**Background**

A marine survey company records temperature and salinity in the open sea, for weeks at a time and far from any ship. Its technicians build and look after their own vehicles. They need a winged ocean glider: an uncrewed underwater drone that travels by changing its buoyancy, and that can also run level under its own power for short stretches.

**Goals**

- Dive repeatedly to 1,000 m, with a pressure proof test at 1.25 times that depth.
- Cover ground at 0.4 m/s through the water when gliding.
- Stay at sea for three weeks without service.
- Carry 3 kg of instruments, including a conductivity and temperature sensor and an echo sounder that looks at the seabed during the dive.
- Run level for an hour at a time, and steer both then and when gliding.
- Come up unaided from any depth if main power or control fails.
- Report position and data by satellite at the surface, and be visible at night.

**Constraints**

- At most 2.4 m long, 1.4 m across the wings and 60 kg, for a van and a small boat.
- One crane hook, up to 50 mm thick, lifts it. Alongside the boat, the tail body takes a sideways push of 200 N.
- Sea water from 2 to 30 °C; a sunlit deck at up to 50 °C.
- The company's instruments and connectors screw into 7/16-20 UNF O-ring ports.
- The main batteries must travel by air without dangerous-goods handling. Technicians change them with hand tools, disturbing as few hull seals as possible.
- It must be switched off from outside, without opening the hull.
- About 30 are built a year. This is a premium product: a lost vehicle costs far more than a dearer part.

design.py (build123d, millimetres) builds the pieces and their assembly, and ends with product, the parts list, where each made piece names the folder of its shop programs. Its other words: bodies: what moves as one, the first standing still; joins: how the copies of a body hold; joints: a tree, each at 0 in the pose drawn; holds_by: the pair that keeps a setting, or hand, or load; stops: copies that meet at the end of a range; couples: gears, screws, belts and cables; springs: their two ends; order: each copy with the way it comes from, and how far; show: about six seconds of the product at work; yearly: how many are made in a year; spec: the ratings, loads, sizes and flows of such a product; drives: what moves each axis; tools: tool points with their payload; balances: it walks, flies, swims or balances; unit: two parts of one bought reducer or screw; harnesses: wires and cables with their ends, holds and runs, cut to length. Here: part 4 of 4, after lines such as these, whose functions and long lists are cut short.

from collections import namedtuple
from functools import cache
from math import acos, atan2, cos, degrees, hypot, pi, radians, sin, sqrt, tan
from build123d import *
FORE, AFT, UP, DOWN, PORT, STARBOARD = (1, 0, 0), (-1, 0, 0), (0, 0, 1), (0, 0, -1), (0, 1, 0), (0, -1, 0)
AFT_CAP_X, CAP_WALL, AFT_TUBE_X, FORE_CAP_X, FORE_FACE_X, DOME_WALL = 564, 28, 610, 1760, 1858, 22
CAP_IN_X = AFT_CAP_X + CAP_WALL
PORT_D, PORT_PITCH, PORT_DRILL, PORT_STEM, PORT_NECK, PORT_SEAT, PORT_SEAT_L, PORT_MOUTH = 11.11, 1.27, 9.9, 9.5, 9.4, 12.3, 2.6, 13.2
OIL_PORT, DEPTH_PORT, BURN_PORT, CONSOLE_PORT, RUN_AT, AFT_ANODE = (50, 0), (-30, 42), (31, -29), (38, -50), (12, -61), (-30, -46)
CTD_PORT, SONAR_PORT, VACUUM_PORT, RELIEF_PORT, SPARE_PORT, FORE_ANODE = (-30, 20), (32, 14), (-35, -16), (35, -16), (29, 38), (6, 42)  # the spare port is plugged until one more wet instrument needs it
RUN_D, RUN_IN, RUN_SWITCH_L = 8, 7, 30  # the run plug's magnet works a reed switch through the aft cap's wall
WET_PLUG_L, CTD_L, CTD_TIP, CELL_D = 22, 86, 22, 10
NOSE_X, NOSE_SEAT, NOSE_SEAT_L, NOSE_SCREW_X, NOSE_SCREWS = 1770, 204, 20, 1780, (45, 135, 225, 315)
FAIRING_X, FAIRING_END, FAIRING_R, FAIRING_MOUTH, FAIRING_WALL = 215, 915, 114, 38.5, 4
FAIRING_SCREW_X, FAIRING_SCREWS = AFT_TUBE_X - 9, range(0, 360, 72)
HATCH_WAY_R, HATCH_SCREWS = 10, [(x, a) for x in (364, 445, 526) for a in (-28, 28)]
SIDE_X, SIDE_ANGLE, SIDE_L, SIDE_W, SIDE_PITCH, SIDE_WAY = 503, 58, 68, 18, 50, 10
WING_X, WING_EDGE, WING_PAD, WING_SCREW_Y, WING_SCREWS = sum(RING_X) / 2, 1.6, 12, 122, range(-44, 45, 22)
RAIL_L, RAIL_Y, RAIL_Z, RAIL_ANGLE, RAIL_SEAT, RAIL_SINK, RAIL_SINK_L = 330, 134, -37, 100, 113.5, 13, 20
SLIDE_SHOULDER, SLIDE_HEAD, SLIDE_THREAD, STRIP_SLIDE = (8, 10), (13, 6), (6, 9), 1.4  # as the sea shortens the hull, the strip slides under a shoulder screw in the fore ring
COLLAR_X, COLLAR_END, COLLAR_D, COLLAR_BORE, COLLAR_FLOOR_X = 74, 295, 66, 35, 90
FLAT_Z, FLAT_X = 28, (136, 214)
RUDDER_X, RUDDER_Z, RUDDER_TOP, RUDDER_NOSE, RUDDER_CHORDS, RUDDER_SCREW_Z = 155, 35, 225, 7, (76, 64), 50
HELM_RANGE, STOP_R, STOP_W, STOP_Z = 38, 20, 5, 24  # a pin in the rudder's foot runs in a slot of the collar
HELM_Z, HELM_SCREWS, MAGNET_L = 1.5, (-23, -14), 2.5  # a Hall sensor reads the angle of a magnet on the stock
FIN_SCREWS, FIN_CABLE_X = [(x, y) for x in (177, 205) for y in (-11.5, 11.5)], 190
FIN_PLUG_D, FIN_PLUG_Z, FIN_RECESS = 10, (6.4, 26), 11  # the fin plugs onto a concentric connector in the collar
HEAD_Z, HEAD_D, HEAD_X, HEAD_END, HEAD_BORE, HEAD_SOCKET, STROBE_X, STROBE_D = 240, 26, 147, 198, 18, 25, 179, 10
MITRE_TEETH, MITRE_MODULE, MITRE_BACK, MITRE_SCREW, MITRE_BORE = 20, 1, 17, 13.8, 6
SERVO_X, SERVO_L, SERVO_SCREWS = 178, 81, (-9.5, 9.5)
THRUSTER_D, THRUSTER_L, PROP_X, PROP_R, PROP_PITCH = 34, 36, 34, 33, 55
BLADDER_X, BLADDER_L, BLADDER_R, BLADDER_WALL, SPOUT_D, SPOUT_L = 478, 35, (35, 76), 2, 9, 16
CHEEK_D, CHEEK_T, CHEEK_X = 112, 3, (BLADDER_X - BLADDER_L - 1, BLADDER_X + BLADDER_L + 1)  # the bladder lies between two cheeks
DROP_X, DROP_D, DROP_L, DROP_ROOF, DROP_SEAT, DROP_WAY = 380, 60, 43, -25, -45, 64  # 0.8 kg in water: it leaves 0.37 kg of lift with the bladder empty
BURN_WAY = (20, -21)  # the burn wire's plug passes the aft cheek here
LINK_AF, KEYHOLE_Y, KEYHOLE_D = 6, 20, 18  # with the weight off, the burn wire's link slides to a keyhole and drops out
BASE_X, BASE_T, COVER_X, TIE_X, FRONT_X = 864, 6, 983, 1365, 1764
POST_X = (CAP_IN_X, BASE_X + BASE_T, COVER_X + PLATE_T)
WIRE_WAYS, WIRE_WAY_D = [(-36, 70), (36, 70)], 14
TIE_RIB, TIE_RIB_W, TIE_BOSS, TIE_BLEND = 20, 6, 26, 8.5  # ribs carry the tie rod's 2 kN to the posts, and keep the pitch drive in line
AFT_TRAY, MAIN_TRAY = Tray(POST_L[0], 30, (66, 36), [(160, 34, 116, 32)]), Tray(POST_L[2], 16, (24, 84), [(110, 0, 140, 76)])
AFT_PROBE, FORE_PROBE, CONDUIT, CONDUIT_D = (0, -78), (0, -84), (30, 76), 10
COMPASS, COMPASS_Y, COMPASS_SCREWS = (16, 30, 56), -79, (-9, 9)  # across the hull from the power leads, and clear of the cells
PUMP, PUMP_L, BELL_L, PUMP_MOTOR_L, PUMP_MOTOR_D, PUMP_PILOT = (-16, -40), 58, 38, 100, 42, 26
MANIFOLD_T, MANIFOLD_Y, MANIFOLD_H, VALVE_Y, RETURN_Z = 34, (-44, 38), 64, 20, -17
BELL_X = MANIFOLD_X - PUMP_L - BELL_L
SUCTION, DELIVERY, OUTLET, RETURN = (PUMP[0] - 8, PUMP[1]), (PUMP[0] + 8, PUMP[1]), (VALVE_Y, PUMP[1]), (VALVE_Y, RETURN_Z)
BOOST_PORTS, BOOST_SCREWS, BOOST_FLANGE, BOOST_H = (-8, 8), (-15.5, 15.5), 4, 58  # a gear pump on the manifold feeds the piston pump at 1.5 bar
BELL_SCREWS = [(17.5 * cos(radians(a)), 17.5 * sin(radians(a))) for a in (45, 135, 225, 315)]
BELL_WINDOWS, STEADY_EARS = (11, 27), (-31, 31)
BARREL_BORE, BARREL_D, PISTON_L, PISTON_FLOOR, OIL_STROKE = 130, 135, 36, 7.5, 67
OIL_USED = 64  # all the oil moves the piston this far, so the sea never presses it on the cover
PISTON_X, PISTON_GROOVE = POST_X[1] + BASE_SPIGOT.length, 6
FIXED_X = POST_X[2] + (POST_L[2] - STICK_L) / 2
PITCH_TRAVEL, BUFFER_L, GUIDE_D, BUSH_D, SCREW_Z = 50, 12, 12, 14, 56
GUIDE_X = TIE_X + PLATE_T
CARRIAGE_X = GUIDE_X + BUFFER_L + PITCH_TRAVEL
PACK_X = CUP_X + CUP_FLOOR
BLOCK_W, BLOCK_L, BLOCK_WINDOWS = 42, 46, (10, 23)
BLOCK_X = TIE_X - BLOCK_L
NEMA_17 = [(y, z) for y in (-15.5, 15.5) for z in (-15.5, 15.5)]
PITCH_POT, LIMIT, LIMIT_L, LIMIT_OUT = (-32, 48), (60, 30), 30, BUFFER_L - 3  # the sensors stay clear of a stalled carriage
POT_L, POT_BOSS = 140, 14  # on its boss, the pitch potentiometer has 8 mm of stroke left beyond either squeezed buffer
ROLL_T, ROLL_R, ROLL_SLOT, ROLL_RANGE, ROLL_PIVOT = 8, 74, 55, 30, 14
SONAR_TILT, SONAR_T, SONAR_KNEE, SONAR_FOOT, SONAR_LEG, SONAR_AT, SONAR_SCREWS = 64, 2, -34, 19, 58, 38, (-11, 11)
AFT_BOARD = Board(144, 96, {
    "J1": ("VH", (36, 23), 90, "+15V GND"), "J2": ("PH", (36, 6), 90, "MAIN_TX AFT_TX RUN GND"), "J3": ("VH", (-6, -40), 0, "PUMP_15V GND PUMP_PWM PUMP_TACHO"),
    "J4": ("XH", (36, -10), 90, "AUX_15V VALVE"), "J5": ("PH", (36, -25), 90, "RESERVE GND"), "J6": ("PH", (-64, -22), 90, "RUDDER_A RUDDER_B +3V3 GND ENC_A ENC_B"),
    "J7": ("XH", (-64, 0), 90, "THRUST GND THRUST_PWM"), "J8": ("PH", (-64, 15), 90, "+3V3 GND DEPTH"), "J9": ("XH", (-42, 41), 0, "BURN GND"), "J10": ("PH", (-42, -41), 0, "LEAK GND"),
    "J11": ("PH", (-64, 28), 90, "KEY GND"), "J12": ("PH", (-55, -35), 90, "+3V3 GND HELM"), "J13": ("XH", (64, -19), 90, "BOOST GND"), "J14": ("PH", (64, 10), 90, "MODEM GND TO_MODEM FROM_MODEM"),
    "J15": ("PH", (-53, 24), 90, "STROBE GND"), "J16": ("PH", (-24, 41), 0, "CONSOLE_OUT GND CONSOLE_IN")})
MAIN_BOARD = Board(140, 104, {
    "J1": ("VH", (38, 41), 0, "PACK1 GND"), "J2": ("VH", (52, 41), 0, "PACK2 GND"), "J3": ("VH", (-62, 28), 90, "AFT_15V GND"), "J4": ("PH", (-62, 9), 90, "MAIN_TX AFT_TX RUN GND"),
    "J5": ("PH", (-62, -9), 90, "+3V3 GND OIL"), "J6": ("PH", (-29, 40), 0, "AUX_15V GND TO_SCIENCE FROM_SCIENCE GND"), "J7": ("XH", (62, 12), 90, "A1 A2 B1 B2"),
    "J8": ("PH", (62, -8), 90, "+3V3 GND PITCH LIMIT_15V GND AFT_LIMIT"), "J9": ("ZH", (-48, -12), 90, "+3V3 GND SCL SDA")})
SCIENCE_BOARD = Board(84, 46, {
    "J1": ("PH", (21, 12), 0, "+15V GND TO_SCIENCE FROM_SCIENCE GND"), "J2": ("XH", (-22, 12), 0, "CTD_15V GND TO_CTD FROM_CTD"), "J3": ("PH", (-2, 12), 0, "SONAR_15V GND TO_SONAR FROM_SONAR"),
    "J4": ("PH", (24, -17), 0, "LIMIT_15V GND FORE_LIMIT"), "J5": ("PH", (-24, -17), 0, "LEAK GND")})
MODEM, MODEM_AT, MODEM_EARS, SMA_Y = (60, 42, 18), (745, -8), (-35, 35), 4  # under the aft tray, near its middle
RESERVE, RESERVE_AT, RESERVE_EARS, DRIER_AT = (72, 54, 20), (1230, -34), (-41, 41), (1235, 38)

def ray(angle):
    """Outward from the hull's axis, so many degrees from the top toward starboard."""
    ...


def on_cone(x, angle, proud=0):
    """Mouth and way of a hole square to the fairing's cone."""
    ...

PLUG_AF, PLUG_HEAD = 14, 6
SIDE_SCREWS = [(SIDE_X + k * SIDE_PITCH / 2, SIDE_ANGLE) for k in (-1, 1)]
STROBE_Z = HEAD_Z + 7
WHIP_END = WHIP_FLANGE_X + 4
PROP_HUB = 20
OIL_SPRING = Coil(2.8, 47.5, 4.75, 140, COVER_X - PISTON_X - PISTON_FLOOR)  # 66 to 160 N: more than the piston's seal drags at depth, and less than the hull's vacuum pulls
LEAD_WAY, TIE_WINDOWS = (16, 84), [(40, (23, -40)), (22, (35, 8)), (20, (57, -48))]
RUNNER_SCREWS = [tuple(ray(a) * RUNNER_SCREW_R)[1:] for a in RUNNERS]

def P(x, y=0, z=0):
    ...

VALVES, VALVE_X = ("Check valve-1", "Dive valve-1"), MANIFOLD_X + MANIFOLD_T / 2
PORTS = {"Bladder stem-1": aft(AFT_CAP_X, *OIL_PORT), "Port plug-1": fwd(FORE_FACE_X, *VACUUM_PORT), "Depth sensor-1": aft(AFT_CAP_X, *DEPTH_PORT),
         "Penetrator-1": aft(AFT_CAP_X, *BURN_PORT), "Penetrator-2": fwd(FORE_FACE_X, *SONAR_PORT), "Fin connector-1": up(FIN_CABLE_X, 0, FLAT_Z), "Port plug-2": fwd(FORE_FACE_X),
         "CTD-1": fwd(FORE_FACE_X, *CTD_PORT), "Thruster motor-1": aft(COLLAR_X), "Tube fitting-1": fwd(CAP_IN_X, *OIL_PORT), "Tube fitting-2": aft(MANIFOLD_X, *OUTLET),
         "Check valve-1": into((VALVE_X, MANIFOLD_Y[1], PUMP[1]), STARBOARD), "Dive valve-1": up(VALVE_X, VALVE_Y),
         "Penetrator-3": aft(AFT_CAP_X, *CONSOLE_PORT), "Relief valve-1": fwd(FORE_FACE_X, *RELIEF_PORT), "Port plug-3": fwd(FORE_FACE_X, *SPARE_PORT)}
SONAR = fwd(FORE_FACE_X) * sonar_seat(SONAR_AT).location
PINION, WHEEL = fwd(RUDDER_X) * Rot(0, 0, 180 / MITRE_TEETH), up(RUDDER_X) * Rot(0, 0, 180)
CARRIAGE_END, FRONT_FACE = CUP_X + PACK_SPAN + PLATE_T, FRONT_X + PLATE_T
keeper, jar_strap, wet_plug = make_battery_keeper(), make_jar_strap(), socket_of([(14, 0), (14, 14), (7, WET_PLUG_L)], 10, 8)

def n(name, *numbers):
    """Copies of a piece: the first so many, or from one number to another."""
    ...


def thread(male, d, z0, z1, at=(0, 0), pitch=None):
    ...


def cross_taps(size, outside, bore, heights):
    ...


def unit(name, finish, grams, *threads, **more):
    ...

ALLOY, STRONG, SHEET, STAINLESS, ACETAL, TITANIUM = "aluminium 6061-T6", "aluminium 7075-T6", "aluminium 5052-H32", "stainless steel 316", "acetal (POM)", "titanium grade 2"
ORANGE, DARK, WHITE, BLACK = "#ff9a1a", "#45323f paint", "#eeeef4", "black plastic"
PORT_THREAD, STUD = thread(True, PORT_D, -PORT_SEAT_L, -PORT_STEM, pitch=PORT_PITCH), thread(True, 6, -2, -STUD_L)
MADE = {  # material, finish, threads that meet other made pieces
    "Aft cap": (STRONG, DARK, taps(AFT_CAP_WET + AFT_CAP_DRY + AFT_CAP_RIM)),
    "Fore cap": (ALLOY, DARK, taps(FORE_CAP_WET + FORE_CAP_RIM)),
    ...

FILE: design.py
STANDARD = {
    "ORING 198x3.5": ["Hull O-ring"], "ORING 9.25x1.78": ["Port O-ring", "Face O-ring", "Boost O-ring"], "ORING 32x2": ["Boom O-ring"], "ORING 21.5x2": ["Gland O-ring"],
    "ORING 5.5x1.5": ["Stock O-ring"], "ORING 4.5x1.5": ["Valve O-ring"], "ORING 124.5x3": ["Reservoir O-ring"], "ORING 8x2": ["Run plug O-ring"],
    "ISO4762 M2x8": ["Rudder motor screw"], "ISO4762 M3x10": ["Lead nut screw", "Boost screw"], "ISO4762 M3x12": ["Shroud screw", "Compass screw", "Runner screw"], "ISO4762 M3x50": ["Bell screw"], "ISO4762 M3x55": ["Block screw"],
    "ISO4017 M4x8": ["Main tray screw"], "ISO4762 M4x10": ["Bracket screw", "Altimeter screw", "Aft tray screw"], "ISO4762 M4x12": ["Steady screw"],
    "ISO4762 M4x16": ["Boom screw", "Pump screw", "Keeper screw"], "ISO4762 M5x30": ["Tie screw"], "ISO4762 M5x45": ["Manifold screw"],
    "ISO4762 M5x14": ["Roll clamp screw"], "ISO4762 M6x16": ["Rail screw", "Plate screw", "Ballast screw"],
    "ISO7380 M3x6": ["Board screw", "Unit screw", "Cover screw"], "ISO7380 M3x8": ["Rudder screw", "Probe screw"], "ISO7380 M3x10": ["Propeller screw"], "ISO7380 M3x16": ["Fin screw"],
    "ISO7380 M5x14": ["Fairing screw"], "ISO7380 M5x25": ["Wing screw"], "ISO10642 M4x12": ["Nose screw"], "ISO10642 M6x25": ["Bail screw"],
    "ISO4026 M3x5": ["Gear set screw", "Pitch set screw"], "ISO4026 M4x6": ["Pump set screw"], "TAPPING 4.2x16": ["Clamp screw"], "TAPPING 2.2x6.5": ["Helm sensor screw"],
    "ISO7089 M6": ["Rail washer", "Plate washer"], "ISO7040 M5": ["Pack nut"], "ISO4032 M8": ["Tie nut"], "ISO4035 M8x1": ["Sensor nut", "Switch nut"],
    "ROD M5x285": ["Pack rod"], "ISO2338 4x20": ["Pivot pin", "Wing peg"], "ISO2338 4x28": ["Hull dowel", "Stop pin"], "ISO2338 3x12": ["Seat pin"], "ISO2338 3x16": ["Runner pin"],
    "STANDOFF M3x10": ["Standoff"], "CLINCH M3": ["Tray nut"], "INSERT M3x4": ["Cover insert"], "INSERT M4x8": ["Keeper insert"],
    "BEARING 686": ["Rudder bearing outer", "Rudder bearing inner"], "BEARING 688": ["Screw bearing outer", "Screw bearing inner"],
}
RUDDER_MOTOR = "DC gear motor 22 mm, 12 V 3 W, planetary 370:1, with encoder"
PUMP_MOTOR = "brushless gear motor 42 mm, 15 V 90 W, planetary 26:1, with speed controller"
PITCH_MOTOR = "stepper motor NEMA 17, 0.4 N m, 1 A"
THRUSTER = "sealed brushless thruster motor 34 mm, 15 V 30 W, with speed controller"
OIL_PUMP = "axial piston pump, 0.8 cm3 a turn, 210 bar"
LEAD_SCREW = "lead screw Tr10x2 with machined end and bronze flange nut"
POT = "linear potentiometer 10k, 125 mm stroke"
UNITS = {
    "Rudder motor": unit(RUDDER_MOTOR, "steel", 130, *[thread(False, 2, 0, -8, (y, 0)) for y in SERVO_SCREWS]), "Rudder motor shaft": unit(RUDDER_MOTOR, "steel", 5),
    "Pump motor": unit(PUMP_MOTOR, "black paint", 930, *[thread(False, 3, 0, -8, p) for p in BELL_SCREWS]), "Pump motor shaft": unit(PUMP_MOTOR, "steel", 10),
    "Pitch motor": unit(PITCH_MOTOR, "black paint", 280, *[thread(False, 3, 0, -5, p) for p in NEMA_17]), "Pitch motor shaft": unit(PITCH_MOTOR, "steel", 4),
    "Thruster motor": unit(THRUSTER, "black paint", 120, PORT_THREAD), "Thruster shaft": unit(THRUSTER, "stainless steel", 4, thread(False, 3, PROP_HUB, PROP_HUB - 8)),
    "Pump": unit(OIL_PUMP, "steel", 340), "Pump shaft": unit(OIL_PUMP, "steel", 10),
    "Lead screw": unit(LEAD_SCREW, "steel", 80, thread(True, 8, -10, -17.5, pitch=1)), "Lead nut": unit(LEAD_SCREW, "bronze", 45),
    "Lock nut": unit("self-locking bearing nut M8x1 with collar", "steel", 4, thread(False, 8, 0, 6.5, pitch=1)),
    "Potentiometer": unit(POT, "aluminium", 40, thread(True, 8, 0, 11, pitch=1)), "Potentiometer rod": unit(POT, "stainless steel", 12, thread(True, 3, 0, 4)),
    "Mitre gear": unit("mitre gear, module 1, 20 teeth, bore 6", "steel", 13, *cross_taps(3, 16, MITRE_BORE, [MITRE_SCREW])),
    "Pump coupling": unit("Oldham coupling 22 x 28, 8 to 8, 3 N m", "aluminium", 25, *cross_taps(4, 22, 8, BELL_WINDOWS)),
    "Pitch coupling": unit("shaft coupling 18 x 24, 5 to 6", "aluminium", 15, *cross_taps(3, 18, 5, BLOCK_WINDOWS)),
    "Boost pump": unit("self-priming gear pump for a manifold, 0.5 L/min, bypass at 1.5 bar, DC motor 15 V 5 W", "steel", 110),
    "Relief valve": unit("hull pressure relief valve 7/16-20, opens outward at 0.3 bar, 300 bar outside", "stainless steel", 22, PORT_THREAD),
    "Check valve": unit("cartridge check valve 7/16-20, 210 bar", "stainless steel", 18, PORT_THREAD),
    "Dive valve": unit("cartridge solenoid valve 7/16-20, normally shut, 210 bar, 15 V 8 W", "black paint", 150, PORT_THREAD),
    "Tube fitting": unit("compression fitting 6 mm to 7/16-20", "stainless steel", 18, PORT_THREAD),
    "Oil filter": unit("stainless mesh strainer disc 25 x 2 with rim, 80 um", "stainless steel", 2),
    "Ear clamp": unit("stainless ear clamp 13.3", "stainless steel", 2),
    "Penetrator": unit("moulded bulkhead connector 7/16-20, 4 solid pins, 300 bar open face, with leads", "stainless steel", 16, PORT_THREAD, thread(True, 10, PLUG_HEAD, PLUG_HEAD + 8, pitch=1)),
    "Wet plug": unit("moulded underwater plug, 4 sockets, with locking sleeve", BLACK, 8, thread(False, 10, 0, 8, pitch=1)),
    "Dummy plug": unit("moulded underwater dummy plug, with locking sleeve", BLACK, 5, thread(False, 10, 0, 8, pitch=1)),
    "Fin connector": unit("moulded bulkhead connector 7/16-20, concentric coax and 2 rings, 300 bar open face, with leads", "stainless steel", 14, PORT_THREAD),
    "Fin plug": unit("moulded underwater plug, concentric coax and 2 rings", BLACK, 4),
    "Run switch": unit("reed switch in a threaded barrel M8x1, normally open, 20 mm", BLACK, 6, thread(True, RUN_D, 0, RUN_SWITCH_L, pitch=1)),
    "Run plug": unit("potted magnet actuator M8x1 with knob and O-ring recess", "green plastic", 10, thread(True, RUN_D, 0, -RUN_IN, pitch=1)),
    "Helm sensor": unit("absolute Hall angle sensor module, 3.3 V, with leads", "green plastic", 2),
    "Helm magnet": unit("diametric magnet 6 x 2.5", "nickel", 0.5),
    "Compass": unit("potted compass and attitude module, I2C, 3.3 V", BLACK, 35, *[thread(False, 3, 0, 8, (0, z)) for z in COMPASS_SCREWS]),
    "Bail shoulder screw": unit("socket shoulder screw 8 x 10, thread M6 x 9, stainless A4", "stainless steel", 12, thread(True, SLIDE_THREAD[0], 0, -SLIDE_THREAD[1])),
    "Fairing spacer": unit("stainless spacer sleeve 5.3 x 8 x 7", "stainless steel", 1.6),
    "Battery pad": unit("self-adhesive foam pad 80 x 40 x 4.5", "black rubber", 3, material="foam"),
    "Depth sensor": unit("bulkhead pressure sensor 125 bar, 3.3 V", "stainless steel", 60, PORT_THREAD),
    "CTD": unit("conductivity and temperature sensor, bulkhead type, 15 V 0.3 W", BLACK, 160, PORT_THREAD),
    "Altimeter": unit("echo sounder 200 kHz, 15 V 1 W", BLACK, 80, *[thread(False, 4, 0, 10, (y, 0)) for y in SONAR_SCREWS]),
    "Anode": unit("zinc anode 19 x 25 with M6 stud", "zinc", 50, thread(True, 6, 0, -9)),
    "Antenna": unit("potted Iridium and GPS antenna, 1,000 m", BLACK, 50),
    "Strobe": unit("potted LED strobe 10 mm, 5 to 18 V, 0.5 W", "#e8a0a0 plastic", 4),
    "Burn wire": unit("burn wire release link, M4, with flats and moulded lead", BLACK, 8, thread(True, 4, 0, -6)),
    "Thrust washer": unit("polymer thrust washer 8 x 15 x 1", "white plastic", 0.3, material="PTFE"),
    "Guide bush": unit("flanged polymer bush 12 x 14 x 6", "#d8c890 plastic", 1, material=ACETAL),
    "Floating bush": unit("flanged polymer bush 12 x 14 x 6, floating fit 12.3", "#d8c890 plastic", 1, material=ACETAL),
    "Buffer": unit("rubber buffer sleeve 12 x 20 x 12", "black rubber", 3, material="rubber NBR"),
    "Limit sensor": unit("inductive proximity sensor M8x1, 4 mm on all metals, 15 V", "nickel", 12, thread(True, 8, 0, -LIMIT_L, pitch=1)),
    "Leak probe": unit("leak probe with two electrodes", "blue plastic", 2),
    "Modem": unit("Iridium modem with GPS receiver, 5 to 30 V, 2 W", "aluminium", 90),
    "Desiccant": unit("self-adhesive desiccant and hydrogen catalyst pack", "white plastic", 30),
    "Reserve battery": unit("battery pack, 6 lithium CR123A cells, 9 V 3 Ah, fused, with keyed JST socket", BLACK, 120),
    "Pitch battery": unit("battery pack, 110 alkaline C cells, 15 V 85 Ah, fused, with plugged lead", "#2a62b8 plastic", 7750),
    "Fixed battery": unit("battery pack, 60 alkaline C cells, 15 V 46 Ah, fused, with socket", "#2a62b8 plastic", 4230),
    "Base grommet": unit("push-in rubber grommet, hole 14, panel 6", "black rubber", 1, material="rubber NBR"),
    "Cover grommet": unit("push-in rubber grommet, hole 14, panel 5", "black rubber", 1, material="rubber NBR"),
    "Jar strap": unit("hook-and-loop strap 12 x 300", BLACK, 2, material="fabric"),
    "Ballast jar": unit("ballast jar 60 mL with stainless steel 316 shot", "white plastic", 300, material="HDPE"),
}
PIECES = {
    **{name: {"folder": name.lower().replace(" ", "_"), **dict(zip(("material", "finish", "threads"), row))} for name, row in MADE.items()},
    **{name: {"bought": size, **({"material": "rubber NBR"} if "ORING" in size else {"finish": "stainless steel"})} for size, names in STANDARD.items() for name in names},
    **UNITS,
}


# ---------------------------------------------------------------- order of assembly
def put(names, way=None, travel=30, **more):
    names = [names] if isinstance(names, str) else list(names)
    return {"put": names, **({"from": list(way), "travel": travel} if way else {}), **more}


def group(name, steps, way, travel, **more):
    return [{"group": name, "steps": steps}, put(f"@{name}", way, travel, **more)]


def stretch(names):
    """O-rings are opened over their spigots and let into their grooves."""
    return put(names, in_place="opened")


def screw_in(name, travel=20, *also):
    """A port's fitting takes its O-ring, and is screwed in."""
    steps = [put([name, *also]), stretch(f"Port O-ring-{list(PORTS).index(name) + 1}")]
    if name in VALVES:
        steps.append(stretch(f"Valve O-ring-{VALVES.index(name) + 1}"))
    return group(f"sealed {name.lower()}", steps, tuple(PORTS[name].z_axis.direction), travel)


def each(names, ways, travel=25):
    return [put(name, tuple(way), travel) for name, way in zip(names, ways)]


BEAM, COVER_WAYS = SONAR.z_axis.direction, [-Vector(on_cone(*p)[1]) for p in HATCH_SCREWS + SIDE_SCREWS]
# Set screws, studs, the bail's screws and the propeller's take thread locker. The leads of the tail go in with their units, and are drawn through the boom as the collar goes on.
# A draw bar in the tie rod's end pulls each tube and ring home, and the tie screw the fore cap, to 2 N m. The hull is pumped down by 0.3 bar at the bow.
# New cells open two joints: vent the hull, take off the bow, and draw the fore hull off in one, with its rails and bail. Each pack has a plug beside it.
ORDER = [
    put("Aft cap-1"), put("Hull dowel-1", FORE), stretch(n("Hull O-ring", 2)),
    *group("boom", [put("Boom tube-1"), put("Boom fitting-1", FORE), put("Boom fitting-2", AFT), put(n("Seat pin", 2), AFT), stretch(n("Boom O-ring", 4))], AFT, 30),
    put(n("Boom screw", 4), AFT),
    *[step for name in ("Bladder stem-1", "Depth sensor-1", "Penetrator-1", "Penetrator-3", "Tube fitting-1") for step in screw_in(name)],
    put("Anode-1", AFT), put("Run switch-1", FORE, 50), put("Switch nut-1", FORE, 50), put("Bladder spool-1", path=[[-78, 0, 0], [0, 0, 75]]),
    *group("bladder", [put("Bladder half-1"), put("Bladder half-2", AFT), put("Ear clamp-1", FORE), put("Ear clamp-2", AFT), put("Bleed plug-1", AFT)], AFT, 290),
    put("Weight guide-1", DOWN, 40), put(n("Clamp screw", 2), UP),
    *group("tail", [
        put("Tail collar-1"),
        *screw_in("Thruster motor-1", 20, "Thruster shaft-1"), *screw_in("Fin connector-1"),
        *group("rudder drive", [put("Drive seat-1"), put(["Rudder motor-1", "Rudder motor shaft-1"], FORE, 130), put(n("Rudder motor screw", 2), AFT, 70), put("Mitre gear-1", path=[[-11, 0, 0], [0, 0, 35]]),
                                put("Gear set screw-1", tuple(PINION.y_axis.direction)), put("Helm sensor-1", UP), put(n("Helm sensor screw", 2), UP)], FORE, 215)], AFT, 35),
    put(n("Boom screw", 5, 8), FORE, 20),
    *group("rudder cartridge", [
        put("Rudder stock-1"), put("Thrust washer-1", DOWN), stretch(n("Stock O-ring", 2)), put("Rudder gland-1", DOWN), stretch("Gland O-ring-1"),
        put(["Rudder bearing outer-1", "Rudder bearing inner-1"], DOWN), put("Mitre gear-2", DOWN), put("Gear set screw-2", STARBOARD), put("Helm magnet-1", DOWN)], UP, 40),
    put("Motor steady-1", FORE, 50), put(n("Steady screw", 2), FORE, 50), put("Leak probe-1", FORE, 50), put("Probe screw-1", FORE, 50),
    put(n("Engine post", 4), FORE, 60), *group("aft deck", [put("Aft tray-1"), put(n("Standoff", 4), DOWN), put(n("Tray nut", 2), UP), put("Modem-1", DOWN), put(n("Unit screw", 2), DOWN)], FORE, 260),
    put(n("Aft tray screw", 2), FORE, 60), put("Oil line-1", FORE, 260),
    *group("engine", [
        put("Reservoir base-1"), put(n("Base grommet", 2), FORE), put("Oil filter-1", FORE), stretch("Reservoir O-ring-1"), put("Compass-1", FORE), put(n("Compass screw", 2), AFT),
        *group("valve block", [put("Manifold-1"), *screw_in("Check valve-1", 40), *screw_in("Dive valve-1", 40), *screw_in("Tube fitting-2"),
                               put(n("Face O-ring", 2), FORE), put(n("Face O-ring", 3, 4), AFT), put(n("Boost O-ring", 2), UP), put("Boost pump-1", UP), put(n("Boost screw", 2), UP, 70)], AFT, 30),
        put(n("Manifold screw", 3), AFT, 55),
        *group("pump set", [put(["Pump motor-1", "Pump motor shaft-1"]), put("Pump coupling-1", FORE), put("Pump bell-1", FORE, 45), put(["Pump-1", "Pump shaft-1"], FORE),
                            put(n("Bell screw", 4), FORE, 110), put(n("Pump set screw", 2), UP)], AFT, 30),
        put(n("Pump screw", 4), AFT, 20)], FORE, 250),
    put(n("Aft tray screw", 3, 4), AFT, 45), put("Aft board-1", UP, 60), put(n("Board screw", 4), UP),
    put("Reservoir barrel-1", FORE),
    *group("piston", [put("Piston-1"), stretch("Reservoir O-ring-2"), put("Potentiometer rod-1", FORE)], FORE, 110),
    put(n("Reservoir post", 4), FORE, 125), put("Oil spring-1", FORE, OIL_SPRING.free),
    *group("cover", [put("Reservoir cover-1"), put(n("Cover grommet", 2), FORE), put("Potentiometer-1", FORE), put("Spring seat-1", AFT)], FORE, 60),
    put(n("Bay post", 4), FORE),
    *[step for k, way in ((1, FORE), (2, AFT))
      for step in group(f"cradle {k}", [put(f"Battery cradle-{k}"), put(n("Keeper insert", 2 * k - 1, 2 * k), DOWN), put(f"Battery pad-{k}", way)], FORE, 390)],
    *group("main deck", [put("Main tray-1"), put(n("Standoff", 5, 8) + n("Tray nut", 3, 4), DOWN), put("Main board-1", UP), put(n("Board screw", 5, 8), UP), put("Reserve battery-1", UP), put(n("Unit screw", 3, 4), UP), put("Desiccant-1", UP)], FORE, 390),
    put(n("Main tray screw", 2), FORE, 12), put("Aft tube-1", FORE, 790),
    *group("pitch drive", [
        put("Bearing block-1"), *[put([f"Screw bearing outer-{k}", f"Screw bearing inner-{k}"], FORE) for k in (1, 2)], put("Lead screw-1", FORE), put("Lock nut-1", AFT, 40), put("Pitch coupling-1", AFT, 40),
        put(["Pitch motor-1", "Pitch motor shaft-1"], AFT), put(n("Pitch set screw", 2), UP), put("Tie plate-1", FORE, 160), put(n("Block screw", 4), FORE, 60),
        put("Potentiometer-2", AFT), put("Limit sensor-1", FORE, 40), put("Sensor nut-1", FORE),
        *group("tie", [put("Tie rod-1"), put("Tie nut-1", AFT)], FORE, 30), put("Tie nut-2", AFT)], FORE, 130),
    put(n("Plate screw", 2), FORE), *[put(f"Main tray screw-{k}", path=[[-12, 0, 0], [0, y, 0]]) for k, y in ((3, -60), (4, 60))], put(n("Guide", 2), FORE), put(n("Buffer", 2), FORE, 400),
    put("Fixed battery-1", DOWN, 100), put(n("Battery keeper", 2), DOWN, 50), put(n("Keeper screw", 4), DOWN),
    put(n("Ballast jar", 4), DOWN, 60), put(n("Jar strap", 2), in_place="tied"), put("Ballast bar-1", STARBOARD), put("Port ballast bar-1", PORT), put(n("Ballast screw", 4), FORE),
    *group("carriage", [
        put("Carriage plate-1"), put(["Guide bush-1", "Floating bush-1"], FORE), put("Lead nut-1", AFT), put(n("Lead nut screw", 2), AFT), put("Potentiometer rod-2", AFT),
        put("Pack cup-1", FORE), put("Pitch battery-1", FORE), put(n("Pack spacer", 3), FORE, 270), *group("padded cup", [put("Pack cup-2"), put("Pack pad-1", AFT)], FORE, 30),
        *group("carriage end", [put("Carriage plate-2"), put(["Guide bush-2", "Floating bush-2"], AFT)], FORE, 30),
        put(n("Pack rod", 3), FORE, 290), put(n("Pack nut", 3), AFT), put(n("Pack nut", 4, 6), FORE)], FORE, 520),
    put(n("Buffer", 3, 4), FORE), *[step for k in (1, 2, 3) for step in group(f"runner {k}", [put(f"Runner-{k}"), put(f"Runner pin-{k}", AFT)], FORE, 450)],
    *group("front", [put("Front plate-1"), put(n("Standoff", 9, 12), AFT), put("Roll weight-1", FORE), put("Roll pivot-1", FORE), put("Roll clamp screw-1", FORE), put("Limit sensor-2", AFT, 40),
                     put("Sensor nut-2", AFT), put("Leak probe-2", FORE), put("Probe screw-2", FORE), put("Science board-1", FORE), put(n("Board screw", 9, 12), FORE)], FORE, 80),
    put(n("Plate washer", 2), FORE), put(n("Plate screw", 3, 4), FORE), put(n("Runner screw", 3), FORE), put("Conduit-1", FORE, 410),
    *group("fore hull", [
        put("Long ring-1"), *each(n("Hull dowel", 2, 3), (AFT, FORE)), stretch(n("Hull O-ring", 3, 6)), put("Bay tube-1", FORE, 50),
        *group("fore ring", [put("Joining ring-1"), *each(n("Hull dowel", 4, 5), (AFT, FORE)), stretch(n("Hull O-ring", 7, 10))], FORE, 50), put("Fore tube-1", FORE, 50),
        *group("lifting bail", [put("Bail strip-1"), put("Bail-1", UP)], UP, 30), put(["Bail screw-1", "Bail shoulder screw-1"], UP),
        *each(n("Wing rail", 2), (PORT, STARBOARD)), *[put(n(name, k, k + 1), tuple(ray(a)), 40) for k, a in ((1, -RAIL_ANGLE), (3, RAIL_ANGLE)) for name in ("Rail washer", "Rail screw")]], FORE, 940),
    *group("bow", [put("Fore cap-1"), put("Hull dowel-6", AFT), stretch(n("Hull O-ring", 11, 12)), *screw_in("Penetrator-2"), *screw_in("Relief valve-1"), *screw_in("Port plug-3", 15), put("Altimeter bracket-1", FORE), put(n("Bracket screw", 2), FORE, 12),
                   put("Altimeter-1", tuple(BEAM)), put(n("Altimeter screw", 2), tuple(-BEAM), 15), *screw_in("CTD-1"), put("Anode-2", FORE), put("Wet plug-2", FORE)], FORE, 110),
    put("Tie screw-1", FORE, 90), *screw_in("Port plug-2", 15), *screw_in("Port plug-1", 15),
    *group("fairing", [put("Aft fairing-1"), *each(n("Cover insert", 8), COVER_WAYS)], AFT, 930, turn={"at": P(FAIRING_X), "axis": FORE, "angle": 180}),
    *each(n("Fairing spacer", 5), map(ray, FAIRING_SCREWS)), *each(n("Fairing screw", 5), map(ray, FAIRING_SCREWS)),
    put("Burn wire-1", path=[[0, KEYHOLE_Y, 0], [0, 0, -70]]), put("Wet plug-1", path=[[-10, 0, 0], [0, -20, -20], [0, 0, -75]]), put("Drop spring-1", DOWN, 70), put("Drop weight-1", DOWN, 70),
    *group("blade", [put("Rudder-1"), put("Stop pin-1", DOWN)], UP, 40), put("Rudder screw-1", STARBOARD),
    *group("fin", [put("Fin-1"), put("Antenna tube-1", AFT), put("Pivot pin-1", DOWN), put("Strobe-1", UP), put("Antenna-1", AFT), put("Antenna sleeve-1", AFT, 150), put("Fin plug-1", DOWN)], UP, 40),
    put(n("Fin screw", 4), UP),
    put("Shroud-1", AFT, 70), put(n("Shroud screw", 3), AFT, 90), put("Propeller-1", AFT, 45), put("Propeller screw-1", AFT),
    put("Nose-1", FORE, 180), *each(n("Nose screw", 4), map(ray, NOSE_SCREWS)),
    put(n("Trim weight", 5), PORT), put(n("Trim weight", 6, 10), STARBOARD), put(n("Wing peg", 2), UP), put(n("Wing", 2), UP), put(n("Wing screw", 10), UP),
    put("Hatch-1", UP), put("Side cover-1", tuple(ray(SIDE_ANGLE))), *each(n("Cover screw", 8), COVER_WAYS), put("Dummy plug-1", path=[[-10, 0, 0], [0, -25, 0], [0, 0, -75]]),
    *group("run plug", [put("Run plug-1"), put("Run plug O-ring-1", FORE)], None, 0, path=[[-10, 0, 0], [0, 0, -65]]),
]


# ---------------------------------------------------------------- wiring
# Rails: two packs give 15 V through a slow 10 A fuse and three diodes each (main J1, J2), and one transistor. The run plug's reed switch (aft J11) holds this on: taking the plug out cuts every drive.
#   The reed switch also starts the 9 V reserve (aft J5), which then latches itself on. The watchdog lets it go only if the switch opens at the surface; at depth it drops the weight and calls for help.
#   Branch fuses: slow 10 A to the aft board (6.8 A with both pumps and the rudder), 1 A to the sensors; on the aft board 3 A thruster, 1.5 A valve and boost pump, 3 A KEEP, 3 A reserve.
#   Each board makes its own 3.3 V, 0.5 A. KEEP comes from 15 V or from the reserve, and feeds the watchdog and, each through its own resettable fuse, burn wire, modem and strobe.
#   Speed controllers, boost pump, burn wire, modem, strobe, CTD, altimeter and limit sensors each have a high-side switch, and are dead until they are needed.
# Main board: pitch stepper 1 A on an A4988 (J7); pitch potentiometer and aft limit (J8); oil level (J5); compass (J9); aft board (J3, J4); science board (J6).
# Aft board: pump 5.5 A (J3) and thruster 2 A (J7), each with its own speed controller; boost pump 0.35 A (J13); rudder 0.9 A on a DRV8871, with its encoder (J6) and angle sensor (J12);
#   dive valve 0.55 A (J4); depth (J8); burn wire (J9); leak probe (J10); modem (J14); strobe (J15); RS-232 console (J16), whose connector is reached through the fairing's hand hole.
# Science board: main board (J1), CTD (J2), altimeter (J3), fore limit (J4), leak probe (J5).
# On the main and the science board, no two signal sockets share series and pin count; the link between them has five ways, two of them ground.
# No wire passes the pressure hull: burn wire, console, altimeter, antenna and strobe plug onto bulkhead connectors.
# The antenna's feed is 0.85 m of RG316, jacketed in polyurethane where it is wet, and loses 1.6 dB with its connectors.
BOARDS = {"Main": MAIN_BOARD, "Aft": AFT_BOARD, "Science": SCIENCE_BOARD}
COLOURS = ("white", "yellow", "green", "blue", "violet", "grey")


def plug(board, ref, **more):
    return {"board": f"{board} board-1", "ref": ref, "keyed": "marked sleeve", **more}


def lead(copy, at, out, by="lead"):
    return {"on": copy, "by": by, "at": P(*at), "out": list(out)}


def tie(copy, *at):
    return {"tie": copy, "at": P(*at), "along": FORE}


def fork(*at):
    return {"at": P(*at), "along": FORE}


def nets_of(end):
    return BOARDS[end["board"].split()[0]].plugs[end["ref"]][3].split()


def harness(name, after, ends, holds, runs, links, **more):
    """links: (plug, other end, AWG, amps, pins); the nets are those of the plug's pins, all of them if none are named."""
    wires = []
    for a, b, gauge, amps, *pins in links:
        nets = nets_of(ends[a])
        far_nets = nets_of(ends[b]) if "board" in ends[b] else nets
        for pin in pins or range(1, len(nets) + 1):
            net, far = nets[pin - 1], pin if "board" in ends[b] else 1 + sum(w[2].startswith(f"{b}.") for w in wires)
            colour = {"GND": "black", "+3V3": "orange"}.get(net, "red" if pin == 1 or "15V" in net else COLOURS[pin - 1])
            wires.append([">".join(dict.fromkeys((net, far_nets[pin - 1]))), f"{a}.{pin}", f"{b}.{far}", f"AWG{gauge} {colour} {'silicone' if gauge <= 18 else 'PTFE'}", amps])
    return {"name": name, "after": after, "ends": ends, "holds": holds, "runs": runs, "wires": wires, **more}


def pigtail(name, after, socket, source, way, gauge=26, amps=0.05, cover=None, **holds):
    """The leads of one unit, to one plug."""
    run = ["unit", *way, "plug"]
    return harness(name, after, {"plug": socket, "unit": source}, holds, [{"via": run, "cover": cover} if cover else run], [("plug", "unit", gauge, amps)])


def wet_lead(name, after, source, way, socket, kind, d, nets="", amps=0, **holds):
    """A unit's polyurethane cable in the water, with its plug moulded on or potted."""
    cores = [[net, str(k), str(k), colour, amps] for k, (net, colour) in enumerate(zip(nets.split(), ("red", "black", "green", "blue")), 1)]
    cable = {"kind": kind, "d": d, "from": "plug", "to": "unit", **({"cores": cores} if cores else {})}
    return harness(name, after, {"plug": socket, "unit": source}, holds, [["unit", *way, "plug"]], [], cables=[cable])


def wet_plug(k, at, out):
    return lead(f"Penetrator-{k}", at, out, "mould") | {"drawn": f"Wet plug-{k}"}


def fin_plug(x):
    """Both cables are soldered and potted into it once they are through the fin, and it is then glued into the fin's foot."""
    return lead("Fin plug-1", (FIN_CABLE_X + x, 0, FLAT_Z + FIN_PLUG_Z[1]), UP, "solder") | {"fitted_in_place": True}


def fin_connector(x, y):
    return lead("Fin connector-1", (FIN_CABLE_X + x, y, FLAT_Z - PORT_STEM + FIN_RECESS), DOWN)


def from_the_fin(y):
    return [P(196, y, 15.5), P(206, y, 14.5), P(254, y, 14.5), P(280, y, 6), P(595, y, 5)]


def pack_pair(out, mate):
    """The pitch pack brings its own flexing lead, which unplugs here."""
    return {"by": "Mini-Fit 2", "at": P(1455, 19, 78), "out": out, "row": PORT, "mates": f"{mate}.pair"}


HARNESSES = [
    pigtail("Rudder", "Board screw-1", plug("Aft", "J6", fitted_in_place=True), lead("Rudder motor-1", (SERVO_X + SERVO_L, 0, -2), FORE),
            [440, P(320, -2, -6), P(615, -2, -3), P(638, -6, 14), P(650, -12, 32), "t", 60, P(676, -18, 48), P(681, -23, 64)], 26, 0.4, "twisted", t=tie("Aft tray-1", 665, -12, 33.8)),

    pigtail("Helm sensor", "Board screw-1", plug("Aft", "J12", fitted_in_place=True), lead("Helm sensor-1", (RUDDER_X - 28, 0, HELM_Z + 1.2), AFT),
            [625, P(112, -3, 3), P(109, -10, 2), P(122, -14.8), P(180, -14.8), P(254, -14.5), P(280, -7, 1), P(615, -7, -1), P(640, -24, 20), P(652, -32, 33), "t", 70, P(676, -34, 50), P(690, -35, 66)],
            amps=0.01, cover="twisted", t=tie("Aft tray-1", 665, -32, 33.4)),
    pigtail("Thruster", "Board screw-1", plug("Aft", "J7", fitted_in_place=True), lead("Thruster motor-1", (COLLAR_X + PORT_STEM,), FORE),
            [630, P(96, 2), P(120, 14.8), P(180, 14.8), P(254, 14.5), P(280, 6, 0), P(615, 4, -3), P(638, 14, 14), P(650, 22, 32), "t", 65, P(675, 12, 50), P(681, 2, 66)], 22, 2, "twisted", t=tie("Aft tray-1", 665, 22, 33.8)),
    pigtail("Depth", "Board screw-1", plug("Aft", "J8", fitted_in_place=True), lead("Depth sensor-1", (AFT_CAP_X + PORT_STEM, *DEPTH_PORT), FORE), [155, P(610, -26, 47), P(660, -2, 70), P(680, 13, 72)], amps=0.01, cover="twisted"),
    pigtail("Run switch", "Board screw-1", plug("Aft", "J11"), lead("Run switch-1", (CAP_IN_X - RUN_IN + RUN_SWITCH_L, *RUN_AT), FORE),
            [105, P(632, 24, -61), P(650, 60, -44), "t", 165, P(694, 66, -15), P(698, 69, 30), P(696, 65, 62), P(690, 45, 70)], amps=0.01, cover="twisted", t=tie("Engine post-4", 678, 70, -33)),
    pigtail("Burn wire", "Board screw-1", plug("Aft", "J9", fitted_in_place=True), lead("Penetrator-1", (AFT_CAP_X + PORT_STEM, *BURN_PORT), FORE),
            [100, P(598, *BURN_PORT), P(628, 62, -25), "t", 160, P(680, 70, -5), P(708, 70, 30), P(710, 65, 62), P(710, 52, 70)], 24, 0.4, t=tie("Engine post-4", 650, 70, -23)),
    wet_lead("Burn wire lead", "Wet plug-1", lead("Burn wire-1", (DROP_X, 6, DROP_ROOF + 7), PORT), [140, P(390, 24, -18), P(412, 24, -17), P(CHEEK_X[0], *BURN_WAY), P(470, 10, -17), "t", 56, P(518, 22, -23)],
             wet_plug(1, (AFT_CAP_X - PLUG_HEAD - WET_PLUG_L, *BURN_PORT), AFT), "2x0.25 PUR cable", 3.5, "BURN GND", 0.4, t=tie("Boom tube-1", 498, 8, -12)),
    pigtail("Aft leak probe", "Board screw-1", plug("Aft", "J10"), lead("Leak probe-1", (CAP_IN_X + 2, -11, AFT_PROBE[1]), STARBOARD),
            [125, P(602, -36, -72), P(640, -62, -44), "t", 155, P(696, -66, -12), P(704, -68, 30), P(708, -64, 62), P(710, -50, 68)], t=tie("Engine post-3", 670, -68, -28)),
    harness("Pump", "Board screw-1", {"J3": plug("Aft", "J3"), "motor": lead("Pump motor-1", (700, PUMP[0] - PUMP_MOTOR_D / 2, PUMP[1]), STARBOARD)}, {"t": tie("Engine post-3", 735, -68, -23.5)},
            [["motor", 58, P(708, -58, -32), "t", 145, P(756, -68, -8), P(756, -69, 20), P(749, -68, 56), P(746, -54, 72), "J3"]], [("J3", "motor", 16, 5.5, 1, 2), ("J3", "motor", 22, 0.01, 3, 4)]),
    pigtail("Dive valve", "Board screw-1", plug("Aft", "J4"), lead("Dive valve-1", (VALVE_X - 7, VALVE_Y - 7, 42), UP), [95, P(836, 8, 62), P(802, -6, 68)], 24, 0.55),
    pigtail("Boost pump", "Board screw-1", plug("Aft", "J13"), lead("Boost pump-1", (VALVE_X - 6, SUCTION[0] + 4, BOOST_H), UP), [56, P(837, -20, 73), P(823, -19, 72)], 24, 0.35),
    pigtail("Modem", "Board screw-1", plug("Aft", "J14"), lead("Modem-1", (MODEM_AT[0] + MODEM[0] / 2, 4, AFT_TRAY.z - 8), FORE), [42, "t", 85, P(833, 0, 32), P(832, 6, 56), P(824, 10, 64)], amps=0.25,
            t=tie("Aft tray-1", 814, 0, 28.4)),
    pigtail("Console", "Board screw-1", plug("Aft", "J16", fitted_in_place=True), lead("Penetrator-3", (AFT_CAP_X + PORT_STEM, *CONSOLE_PORT), FORE),
            [95, P(598, *CONSOLE_PORT), "t1", 82, "t2", 150, P(735, 70, -5), P(730, 70, 30), P(728, 65, 62), P(728, 52, 70)], amps=0.01, cover="twisted",
            t1=tie("Engine post-4", 632, 75, -35), t2=tie("Engine post-4", 712, 75, -35)),
    harness("Link", "Main tray screw-1", {"a1": plug("Aft", "J1"), "a2": plug("Aft", "J2"), "m3": plug("Main", "J3", fitted_in_place=True), "m4": plug("Main", "J4", fitted_in_place=True)},
            {"ya": fork(825, 32, 73), "t": tie("Reservoir post-2", 930, 49, 61), "ym": fork(1004, 32, 66)},
            [["a1", 50, P(798, 27, 73), "ya"], ["a2", 65, P(798, 14, 70), "ya"], ["ya", 115, P(875, *WIRE_WAYS[1]), "t", 85, P(984, *WIRE_WAYS[1]), "ym"], ["ym", 46, P(1028, 29, 61), "m3"], ["ym", 60, P(1028, 14, 56), "m4"]],
            [("m3", "a1", 16, 6.8), ("m4", "a2", 26, 0.01)]),
    pigtail("Oil level", "Main tray screw-1", plug("Main", "J5"), lead("Potentiometer-1", (1000, 0, 6.5), UP), [90, P(1005, -4, 40), P(1022, -9, 54)]),
    pigtail("Compass", "Main tray screw-1", plug("Main", "J9", fitted_in_place=True), lead("Compass-1", (POST_X[1] + COMPASS[2] - 8, COMPASS_Y, COMPASS[1] / 2), UP),
            [75, P(932, -70, 45), "t", 135, P(974, -41, 68), P(990, *WIRE_WAYS[0]), P(1030, -20, 66), P(1046, -13, 58)], amps=0.01, cover="twisted", t=tie("Reservoir post-1", 955, -56, 61.5)),
    pigtail("Reserve battery", "Main tray screw-1", plug("Aft", "J5", fitted_in_place=True), lead("Reserve battery-1", (RESERVE_AT[0] - RESERVE[0] / 2, -48, 33), AFT, "JST XH 2") | {"row": PORT},
            [60, P(1172, -46, 44), "t1", 112, "t2", 125, P(984, *WIRE_WAYS[0]), "t3", 165, P(876, *WIRE_WAYS[0]), P(805, -28, 72)], 24, 0.7, "twisted",
            t1=tie("Bay post-1", 1150, -49.5, 60), t2=tie("Bay post-1", 1040, -49.5, 60), t3=tie("Reservoir post-1", 925, -50, 60)),
    pigtail("Fixed battery", "Keeper screw-1", plug("Main", "J2"), lead("Fixed battery-1", (FIXED_X + 140, 52, -1), PORT, "Mini-Fit 2") | {"row": FORE},
            [125, P(1187, 73, 10), P(1182, 66, 32), P(1174, 44, 44), P(1160, 40, 62)], 16, 6.9),
    harness("Pitch drive", "Plate screw-1",
            {"J7": plug("Main", "J7"), "J8": plug("Main", "J8"), "motor": lead("Pitch motor-1", (BLOCK_X - 40, 0, 42), AFT), "pot": lead("Potentiometer-2", (TIE_X - TIE_RIB - POT_L, *PITCH_POT), AFT),
             "limit": lead("Limit sensor-1", (GUIDE_X + LIMIT_OUT - LIMIT_L, *LIMIT), AFT)},
            {"t1": tie("Main tray-1", 1242, 2, 20.2), "t2": tie("Main tray-1", 1197, 2, 20.4)},
            [["motor", 55, P(1264, 1, 30), "t1"], ["limit", 135, P(1310, 34, 27), P(1272, 10, 23), "t1"], ["t1", 46, "t2"], ["pot", 75, P(1190, -28, 52), P(1168, -14, 60), "J8"],
             ["t2", 70, P(1180, 8, 36), P(1170, 11, 53), "J7"], ["t2", 75, P(1180, -4, 36), P(1170, -7, 53), "J8"]],
            [("J7", "motor", 24, 1), ("J8", "pot", 26, 0.01, 1, 2, 3), ("J8", "limit", 26, 0.02, 4, 5, 6)]),
    harness("Pitch battery", "Conduit-1", {"pack": lead("Pitch battery-1", (PACK_X + 32, 27, 43), FORE), "pair": pack_pair(FORE, "Pitch supply")},
            {"t": tie("Conduit-1", 1510, 22.5, 78)}, [["pack", 165, P(1545, 27, 43), P(1565, 25, 60), P(1545, 22.5, 78), "t", 46, "pair"]], [],
            wires=[[net, f"pack.{k}", f"pair.{k}", f"AWG16 {colour} silicone", 6.9] for k, net, colour in ((1, "PACK1", "red"), (2, "GND", "black"))]),
    harness("Pitch supply", "Conduit-1", {"J1": plug("Main", "J1"), "pair": pack_pair(AFT, "Pitch battery")},
            {"t1": tie("Conduit-1", 1400, 22.5, 78), "t2": tie("Bay post-2", 1280, 50, 62), "t3": tie("Bay post-2", 1190, 50, 62)},
            [["pair", 46, "t1"], {"via": ["t1", 140, P(GUIDE_X, *LEAD_WAY), P(1335, 24, 81), "t2"], "cover": "braid"}, ["t2", 91, "t3", 75, P(1150, 38, 66), "J1"]], [("J1", "pair", 16, 6.9)]),
    harness("Science link", "Conduit-1", {"main": plug("Main", "J6", fitted_in_place=True), "science": plug("Science", "J1")},
            {"t1": tie("Bay post-2", 1315, 57, 61.5), "t2": tie("Bay post-2", 1235, 57, 61.5), "t3": tie("Bay post-2", 1115, 57, 61.5)},
            [{"via": ["science", 540, P(1798, 24, 61), P(1789, 29, 73), P(FRONT_FACE, *CONDUIT), P(1365, *CONDUIT), "t1", 83, "t2", 124, "t3", 70, P(1080, 44, 58), "main"], "cover": "twisted"}], [("main", "science", 26, 0.15)]),
    pigtail("Fore limit", "Conduit-1", plug("Science", "J4"), lead("Limit sensor-2", (FRONT_X - LIMIT_OUT + LIMIT_L, *LIMIT), FORE), [60, P(1802, 42, 26)]),
    pigtail("Fore leak probe", "Conduit-1", plug("Science", "J5"), lead("Leak probe-2", (FRONT_FACE + 1.5, -11, FORE_PROBE[1]), STARBOARD),
            [58, P(FRONT_FACE + 5, *RUNNER_SCREWS[1]), "g1", 70, P(FRONT_FACE + 1, -78, -32), "g2", 95, P(1785, -68, 22), P(1800, -40, 22)],
            g1={"by": "tape", "on": "Front plate-1", "at": P(FRONT_FACE + 1, -59, -59), "along": [0, -1, 1]}, g2={"by": "tape", "on": "Front plate-1", "at": P(FRONT_FACE + 1, -83, 0), "along": UP}),
    pigtail("CTD", "@fore hull", plug("Science", "J2", fitted_in_place=True), lead("CTD-1", (FORE_FACE_X - PORT_STEM, *CTD_PORT), AFT), [140, P(1824, -32, 16), P(1811, -54, 12), P(1808, -54, 38), P(1804, -32, 52)]),
    pigtail("Altimeter", "@fore hull", plug("Science", "J3", fitted_in_place=True), lead("Penetrator-2", (FORE_FACE_X - PORT_STEM, *SONAR_PORT), AFT),
            [140, P(1826, *SONAR_PORT), P(1816, 54, 12), P(1813, 46, 42), P(1807, 12, 52)], amps=0.07, cover="twisted"),
    wet_lead("Altimeter lead", "Wet plug-2", {"on": "Altimeter-1", "by": "lead", "at": list((SONAR * Pos(18, 0, 12)).position), "out": PORT}, [100, P(1902, 40, -26), P(1912, 40, 0), P(1900, 33, 13)],
             wet_plug(2, (FORE_FACE_X + PLUG_HEAD + WET_PLUG_L, *SONAR_PORT), FORE), "4x0.14 PUR cable", 3.8, "SONAR_15V GND TO_SONAR FROM_SONAR", 0.07),
    pigtail("Strobe", "Board screw-1", plug("Aft", "J15", fitted_in_place=True), fin_connector(0, 2),
            [495, *from_the_fin(1.6), P(630, 22, 24), P(650, 35, 33), "t", 70, P(678, 36, 54), P(692, 26, 70)], amps=0.06, cover="twisted", t=tie("Aft tray-1", 665, 36, 33.2)),
    harness("Antenna", "Aft tray screw-1",
            {"fin": fin_connector(-2, -0.6), "modem": lead("Modem-1", (MODEM_AT[0] - MODEM[0] / 2 - 4, SMA_Y, AFT_TRAY.z - MODEM[2] / 2), AFT, "SMA") | {"fitted_in_place": True}},
            {"t": tie("Aft tray-1", 665, SMA_Y, 28.5)}, [["fin", 494, *from_the_fin(-1.2), P(630, 2, 16), "t", 34, "modem"]], [], cables=[{"kind": "coax RG316", "d": 2.5, "from": "modem", "to": "fin"}]),
    wet_lead("Strobe lead", "Fin plug-1", lead("Strobe-1", (STROBE_X, 0, STROBE_Z), DOWN), [195, P(181, 1.8, 225), P(182, 1, 195), P(186, 0, 130)], fin_plug(0.3), "2x0.14 PUR cable", 2.8, "STROBE GND", 0.06),
    wet_lead("Antenna lead", "Fin plug-1", lead("Antenna-1", (WHIP_END, 0, HEAD_Z), FORE), [316, P(160, -1, 242), P(173, -1.8, 237), P(177, -1.8, 222), P(177, -1, 195), P(181, 0, 130)], fin_plug(-3.2), "coax RG316", 3),
]

product = {
    "name": "Winged ocean glider",
    "yearly": 30,
    "pieces": PIECES,
    "bodies": {
        "hull": ["Aft cap-1"],
        "rudder": ["Rudder-1", "Rudder stock-1", "Rudder screw-1", "Mitre gear-2", "Gear set screw-2", "Rudder bearing inner-1", "Stop pin-1", "Helm magnet-1", *n("Stock O-ring", 2)],
        "rudder pinion": ["Rudder motor shaft-1", "Mitre gear-1", "Gear set screw-1"],
        "propeller": ["Propeller-1", "Thruster shaft-1", "Propeller screw-1"],
        "pump rotor": ["Pump motor shaft-1", "Pump coupling-1", "Pump shaft-1", *n("Pump set screw", 2)],
        "piston": ["Piston-1", "Reservoir O-ring-2", "Potentiometer rod-1"],
        "lead screw": ["Lead screw-1", "Lock nut-1", "Pitch coupling-1", "Pitch motor shaft-1", *n("Pitch set screw", 2), *n("Screw bearing inner", 2)],
        "carriage": ["Pitch battery-1", "Lead nut-1", "Potentiometer rod-2", *n("Carriage plate", 2), *n("Guide bush", 2), *n("Floating bush", 2), *n("Pack rod", 3), *n("Pack nut", 6), *n("Lead nut screw", 2),
                     "Pack pad-1", *n("Pack cup", 2), *n("Pack spacer", 3)],
        "roll weight": ["Roll weight-1"],
    },
    "joins": [
        ["Bail-1", "Bail strip-1", "weld"],  # TIG
        *[[end, "Boom tube-1", "weld"] for end in n("Boom fitting", 2)],  # TIG under argon
        ["Bladder half-1", "Bladder half-2", "glue"],  # the seam is vulcanised
        ["Bladder half-1", "Bladder stem-1", "press"], ["Bleed plug-1", "Bladder half-2", "press"],
        *[[f"Ear clamp-{k}", f"Bladder half-{k}", "crimp"] for k in (1, 2)],
        *[[end, "Oil line-1", "crimp"] for end in n("Tube fitting", 2)],  # ferrules, swaged by the fittings' nuts
        ["Bladder spool-1", "Boom tube-1", "clamp"], ["Weight guide-1", "Boom tube-1", "clamp"],
        ["Pivot pin-1", "Fin-1", "press"], ["Pivot pin-1", "Antenna tube-1", "press"], ["Strobe-1", "Fin-1", "glue"], ["Fin plug-1", "Fin-1", "glue"], ["Helm magnet-1", "Rudder stock-1", "glue"],
        # Outer rings are 0.01 tight; inner rings are push fits, drawn size on size
        ["Rudder bearing outer-1", "Rudder gland-1", "press"], ["Rudder bearing inner-1", "Rudder stock-1", "press"],
        *[[ring, "Bearing block-1", "press"] for ring in n("Screw bearing outer", 2)], *[[ring, "Lead screw-1", "press"] for ring in n("Screw bearing inner", 2)],
        # Bushes and pins are sold oversize, and drawn as fitted
        *[[dowel, seat, "press"] for dowel, seat in zip(n("Hull dowel", 6), ("Aft cap-1", *2 * ["Long ring-1"], *2 * ["Joining ring-1"], "Fore cap-1"))],
        *[[f"Runner pin-{k}", f"Runner-{k}", "press"] for k in (1, 2, 3)],
        ["Stop pin-1", "Rudder-1", "press"], *[[f"Seat pin-{k}", "Boom fitting-2", "press"] for k in (1, 2)], *[[f"Wing peg-{k}", f"Wing rail-{k}", "press"] for k in (1, 2)],
        *[[f"{bush}-{k}", f"Carriage plate-{k}", "press"] for bush in ("Guide bush", "Floating bush") for k in (1, 2)], *[[f"Buffer-{k + 1}", f"Guide-{k % 2 + 1}", "press"] for k in range(4)],
        *[[f"Standoff-{k + 1}", ("Aft tray-1", "Main tray-1", "Front plate-1")[k // 4], "press"] for k in range(12)],
        *[[f"Ballast jar-{k + 1}", f"Battery cradle-{k // 2 + 1}", "snap"] for k in range(4)],
        ["Oil filter-1", "Reservoir base-1", "press"],
        ["Roll pivot-1", "Front plate-1", "glue"],  # retaining compound
        *[[f"Tray nut-{k + 1}", ("Aft tray-1", "Main tray-1")[k // 2], "press"] for k in range(4)],
        *[[insert, "Aft fairing-1", "press"] for insert in n("Cover insert", 8)], *[[f"Keeper insert-{k + 1}", f"Battery cradle-{k // 2 + 1}", "press"] for k in range(4)],  # knurled and melted in
        *[[f"Jar strap-{k}", f"Battery cradle-{k}", "tie"] for k in (1, 2)],  # closed by hook and loop
        *[[f"Battery pad-{k}", f"Battery cradle-{k}", "glue"] for k in (1, 2)], ["Conduit-1", "Tie plate-1", "glue"], ["Desiccant-1", "Main tray-1", "glue"],
    ],
    "joints": [
        {"name": "rudder", "type": "hinge", "on": "hull", "moves": "rudder", "at": P(RUDDER_X, 0, FLAT_Z), "axis": UP, "range": [-HELM_RANGE, HELM_RANGE]},
        {"name": "rudder pinion", "type": "hinge", "on": "hull", "moves": "rudder pinion", "at": P(SERVO_X), "axis": FORE},
        {"name": "propeller", "type": "hinge", "on": "hull", "moves": "propeller", "at": P(PROP_X), "axis": FORE},
        {"name": "pump", "type": "hinge", "on": "hull", "moves": "pump rotor", "at": P(BELL_X, *PUMP), "axis": FORE},
        {"name": "buoyancy", "type": "slide", "on": "hull", "moves": "piston", "at": P(PISTON_X), "axis": FORE, "range": [0, OIL_STROKE], "holds_by": "load"},  # oil moves it, 1,060 turns of the pump a stroke, and the shut valves hold it
        {"name": "pitch", "type": "slide", "on": "hull", "moves": "carriage", "at": P(CARRIAGE_X, 0, SCREW_Z), "axis": FORE, "range": [-PITCH_TRAVEL, PITCH_TRAVEL]},
        {"name": "lead screw", "type": "hinge", "on": "hull", "moves": "lead screw", "at": P(TIE_X, 0, SCREW_Z), "axis": FORE},
        {"name": "roll trim", "type": "hinge", "on": "hull", "moves": "roll weight", "at": P(FRONT_FACE), "axis": FORE, "range": [-ROLL_RANGE, ROLL_RANGE], "holds_by": ["Roll clamp screw-1", "Roll weight-1"]},
    ],
    # The drop weight falls away once the burn wire parts, and has no joint here
    "stops": [
        *[{"joint": "rudder", "at": a, "between": ["Stop pin-1", "Tail collar-1"]} for a in (-HELM_RANGE, HELM_RANGE)],
        {"joint": "buoyancy", "at": 0, "between": ["Piston-1", "Reservoir base-1"]}, {"joint": "buoyancy", "at": OIL_STROKE, "between": ["Piston-1", "Reservoir cover-1"]},
        {"joint": "pitch", "at": -PITCH_TRAVEL, "between": ["Carriage plate-1", "Buffer-1"]}, {"joint": "pitch", "at": PITCH_TRAVEL, "between": ["Carriage plate-2", "Buffer-3"]},
        *[{"joint": "roll trim", "at": a, "between": ["Roll weight-1", "Roll clamp screw-1"]} for a in (-ROLL_RANGE, ROLL_RANGE)],
    ],
    "couples": [
        {"follows": "rudder pinion", "drive": "rudder", "ratio": -1, "between": ["Mitre gear-1", "Mitre gear-2"]},
        {"follows": "lead screw", "drive": "pitch", "ratio": -180, "between": ["Lead screw-1", "Lead nut-1"], "unit": True},
    ],
    "springs": [{"copy": "Oil spring-1", "from": ["piston", P(PISTON_X + PISTON_FLOOR)], "to": ["hull", P(COVER_X)]}],
    "drives": [
        {"joint": "rudder", "by": ["Rudder motor-1", "Rudder motor shaft-1"], "rated": 1, "peak": 1.6, "speed": 15},
        {"joint": "pitch", "by": ["Pitch motor-1", "Pitch motor shaft-1"], "rated": 250, "peak": 350, "speed": 4},
        {"joint": "pump", "by": ["Pump motor-1", "Pump motor shaft-1"], "rated": 1.8, "peak": 3, "speed": 2250},  # 1,000 m asks 1.5 N m
        {"joint": "propeller", "by": ["Thruster motor-1", "Thruster shaft-1"], "rated": 0.1, "peak": 0.2, "speed": 14400},
    ],
    "tools": [{"on": "Main tray-1", "at": P(WING_X, 0, MAIN_TRAY.z), "payload_kg": 3}],  # sensors included; it takes the place of bars, shot and trim weights
    "balances": True,
    "harnesses": HARNESSES,
    "order": ORDER,
    "show": [
        {"move": {"buoyancy": OIL_USED, "pitch": PITCH_TRAVEL, "rudder": 35}, "seconds": 2},
        {"move": {"buoyancy": 0, "pump": 1440, "pitch": -PITCH_TRAVEL, "rudder": -35}, "seconds": 2.5},
        {"move": {"pitch": 0, "rudder": 0, "propeller": -1440}, "seconds": 2},
    ],
    "spec": {"grams": 51000, "volts": 15, "watts": 110,
             "flows": [{"of": "oil", "bar": 100, "in": P(BLADDER_X + BLADDER_L + 8, *OIL_PORT), "out": P(PISTON_X - 3, *RETURN), "bore": 3}]},
}
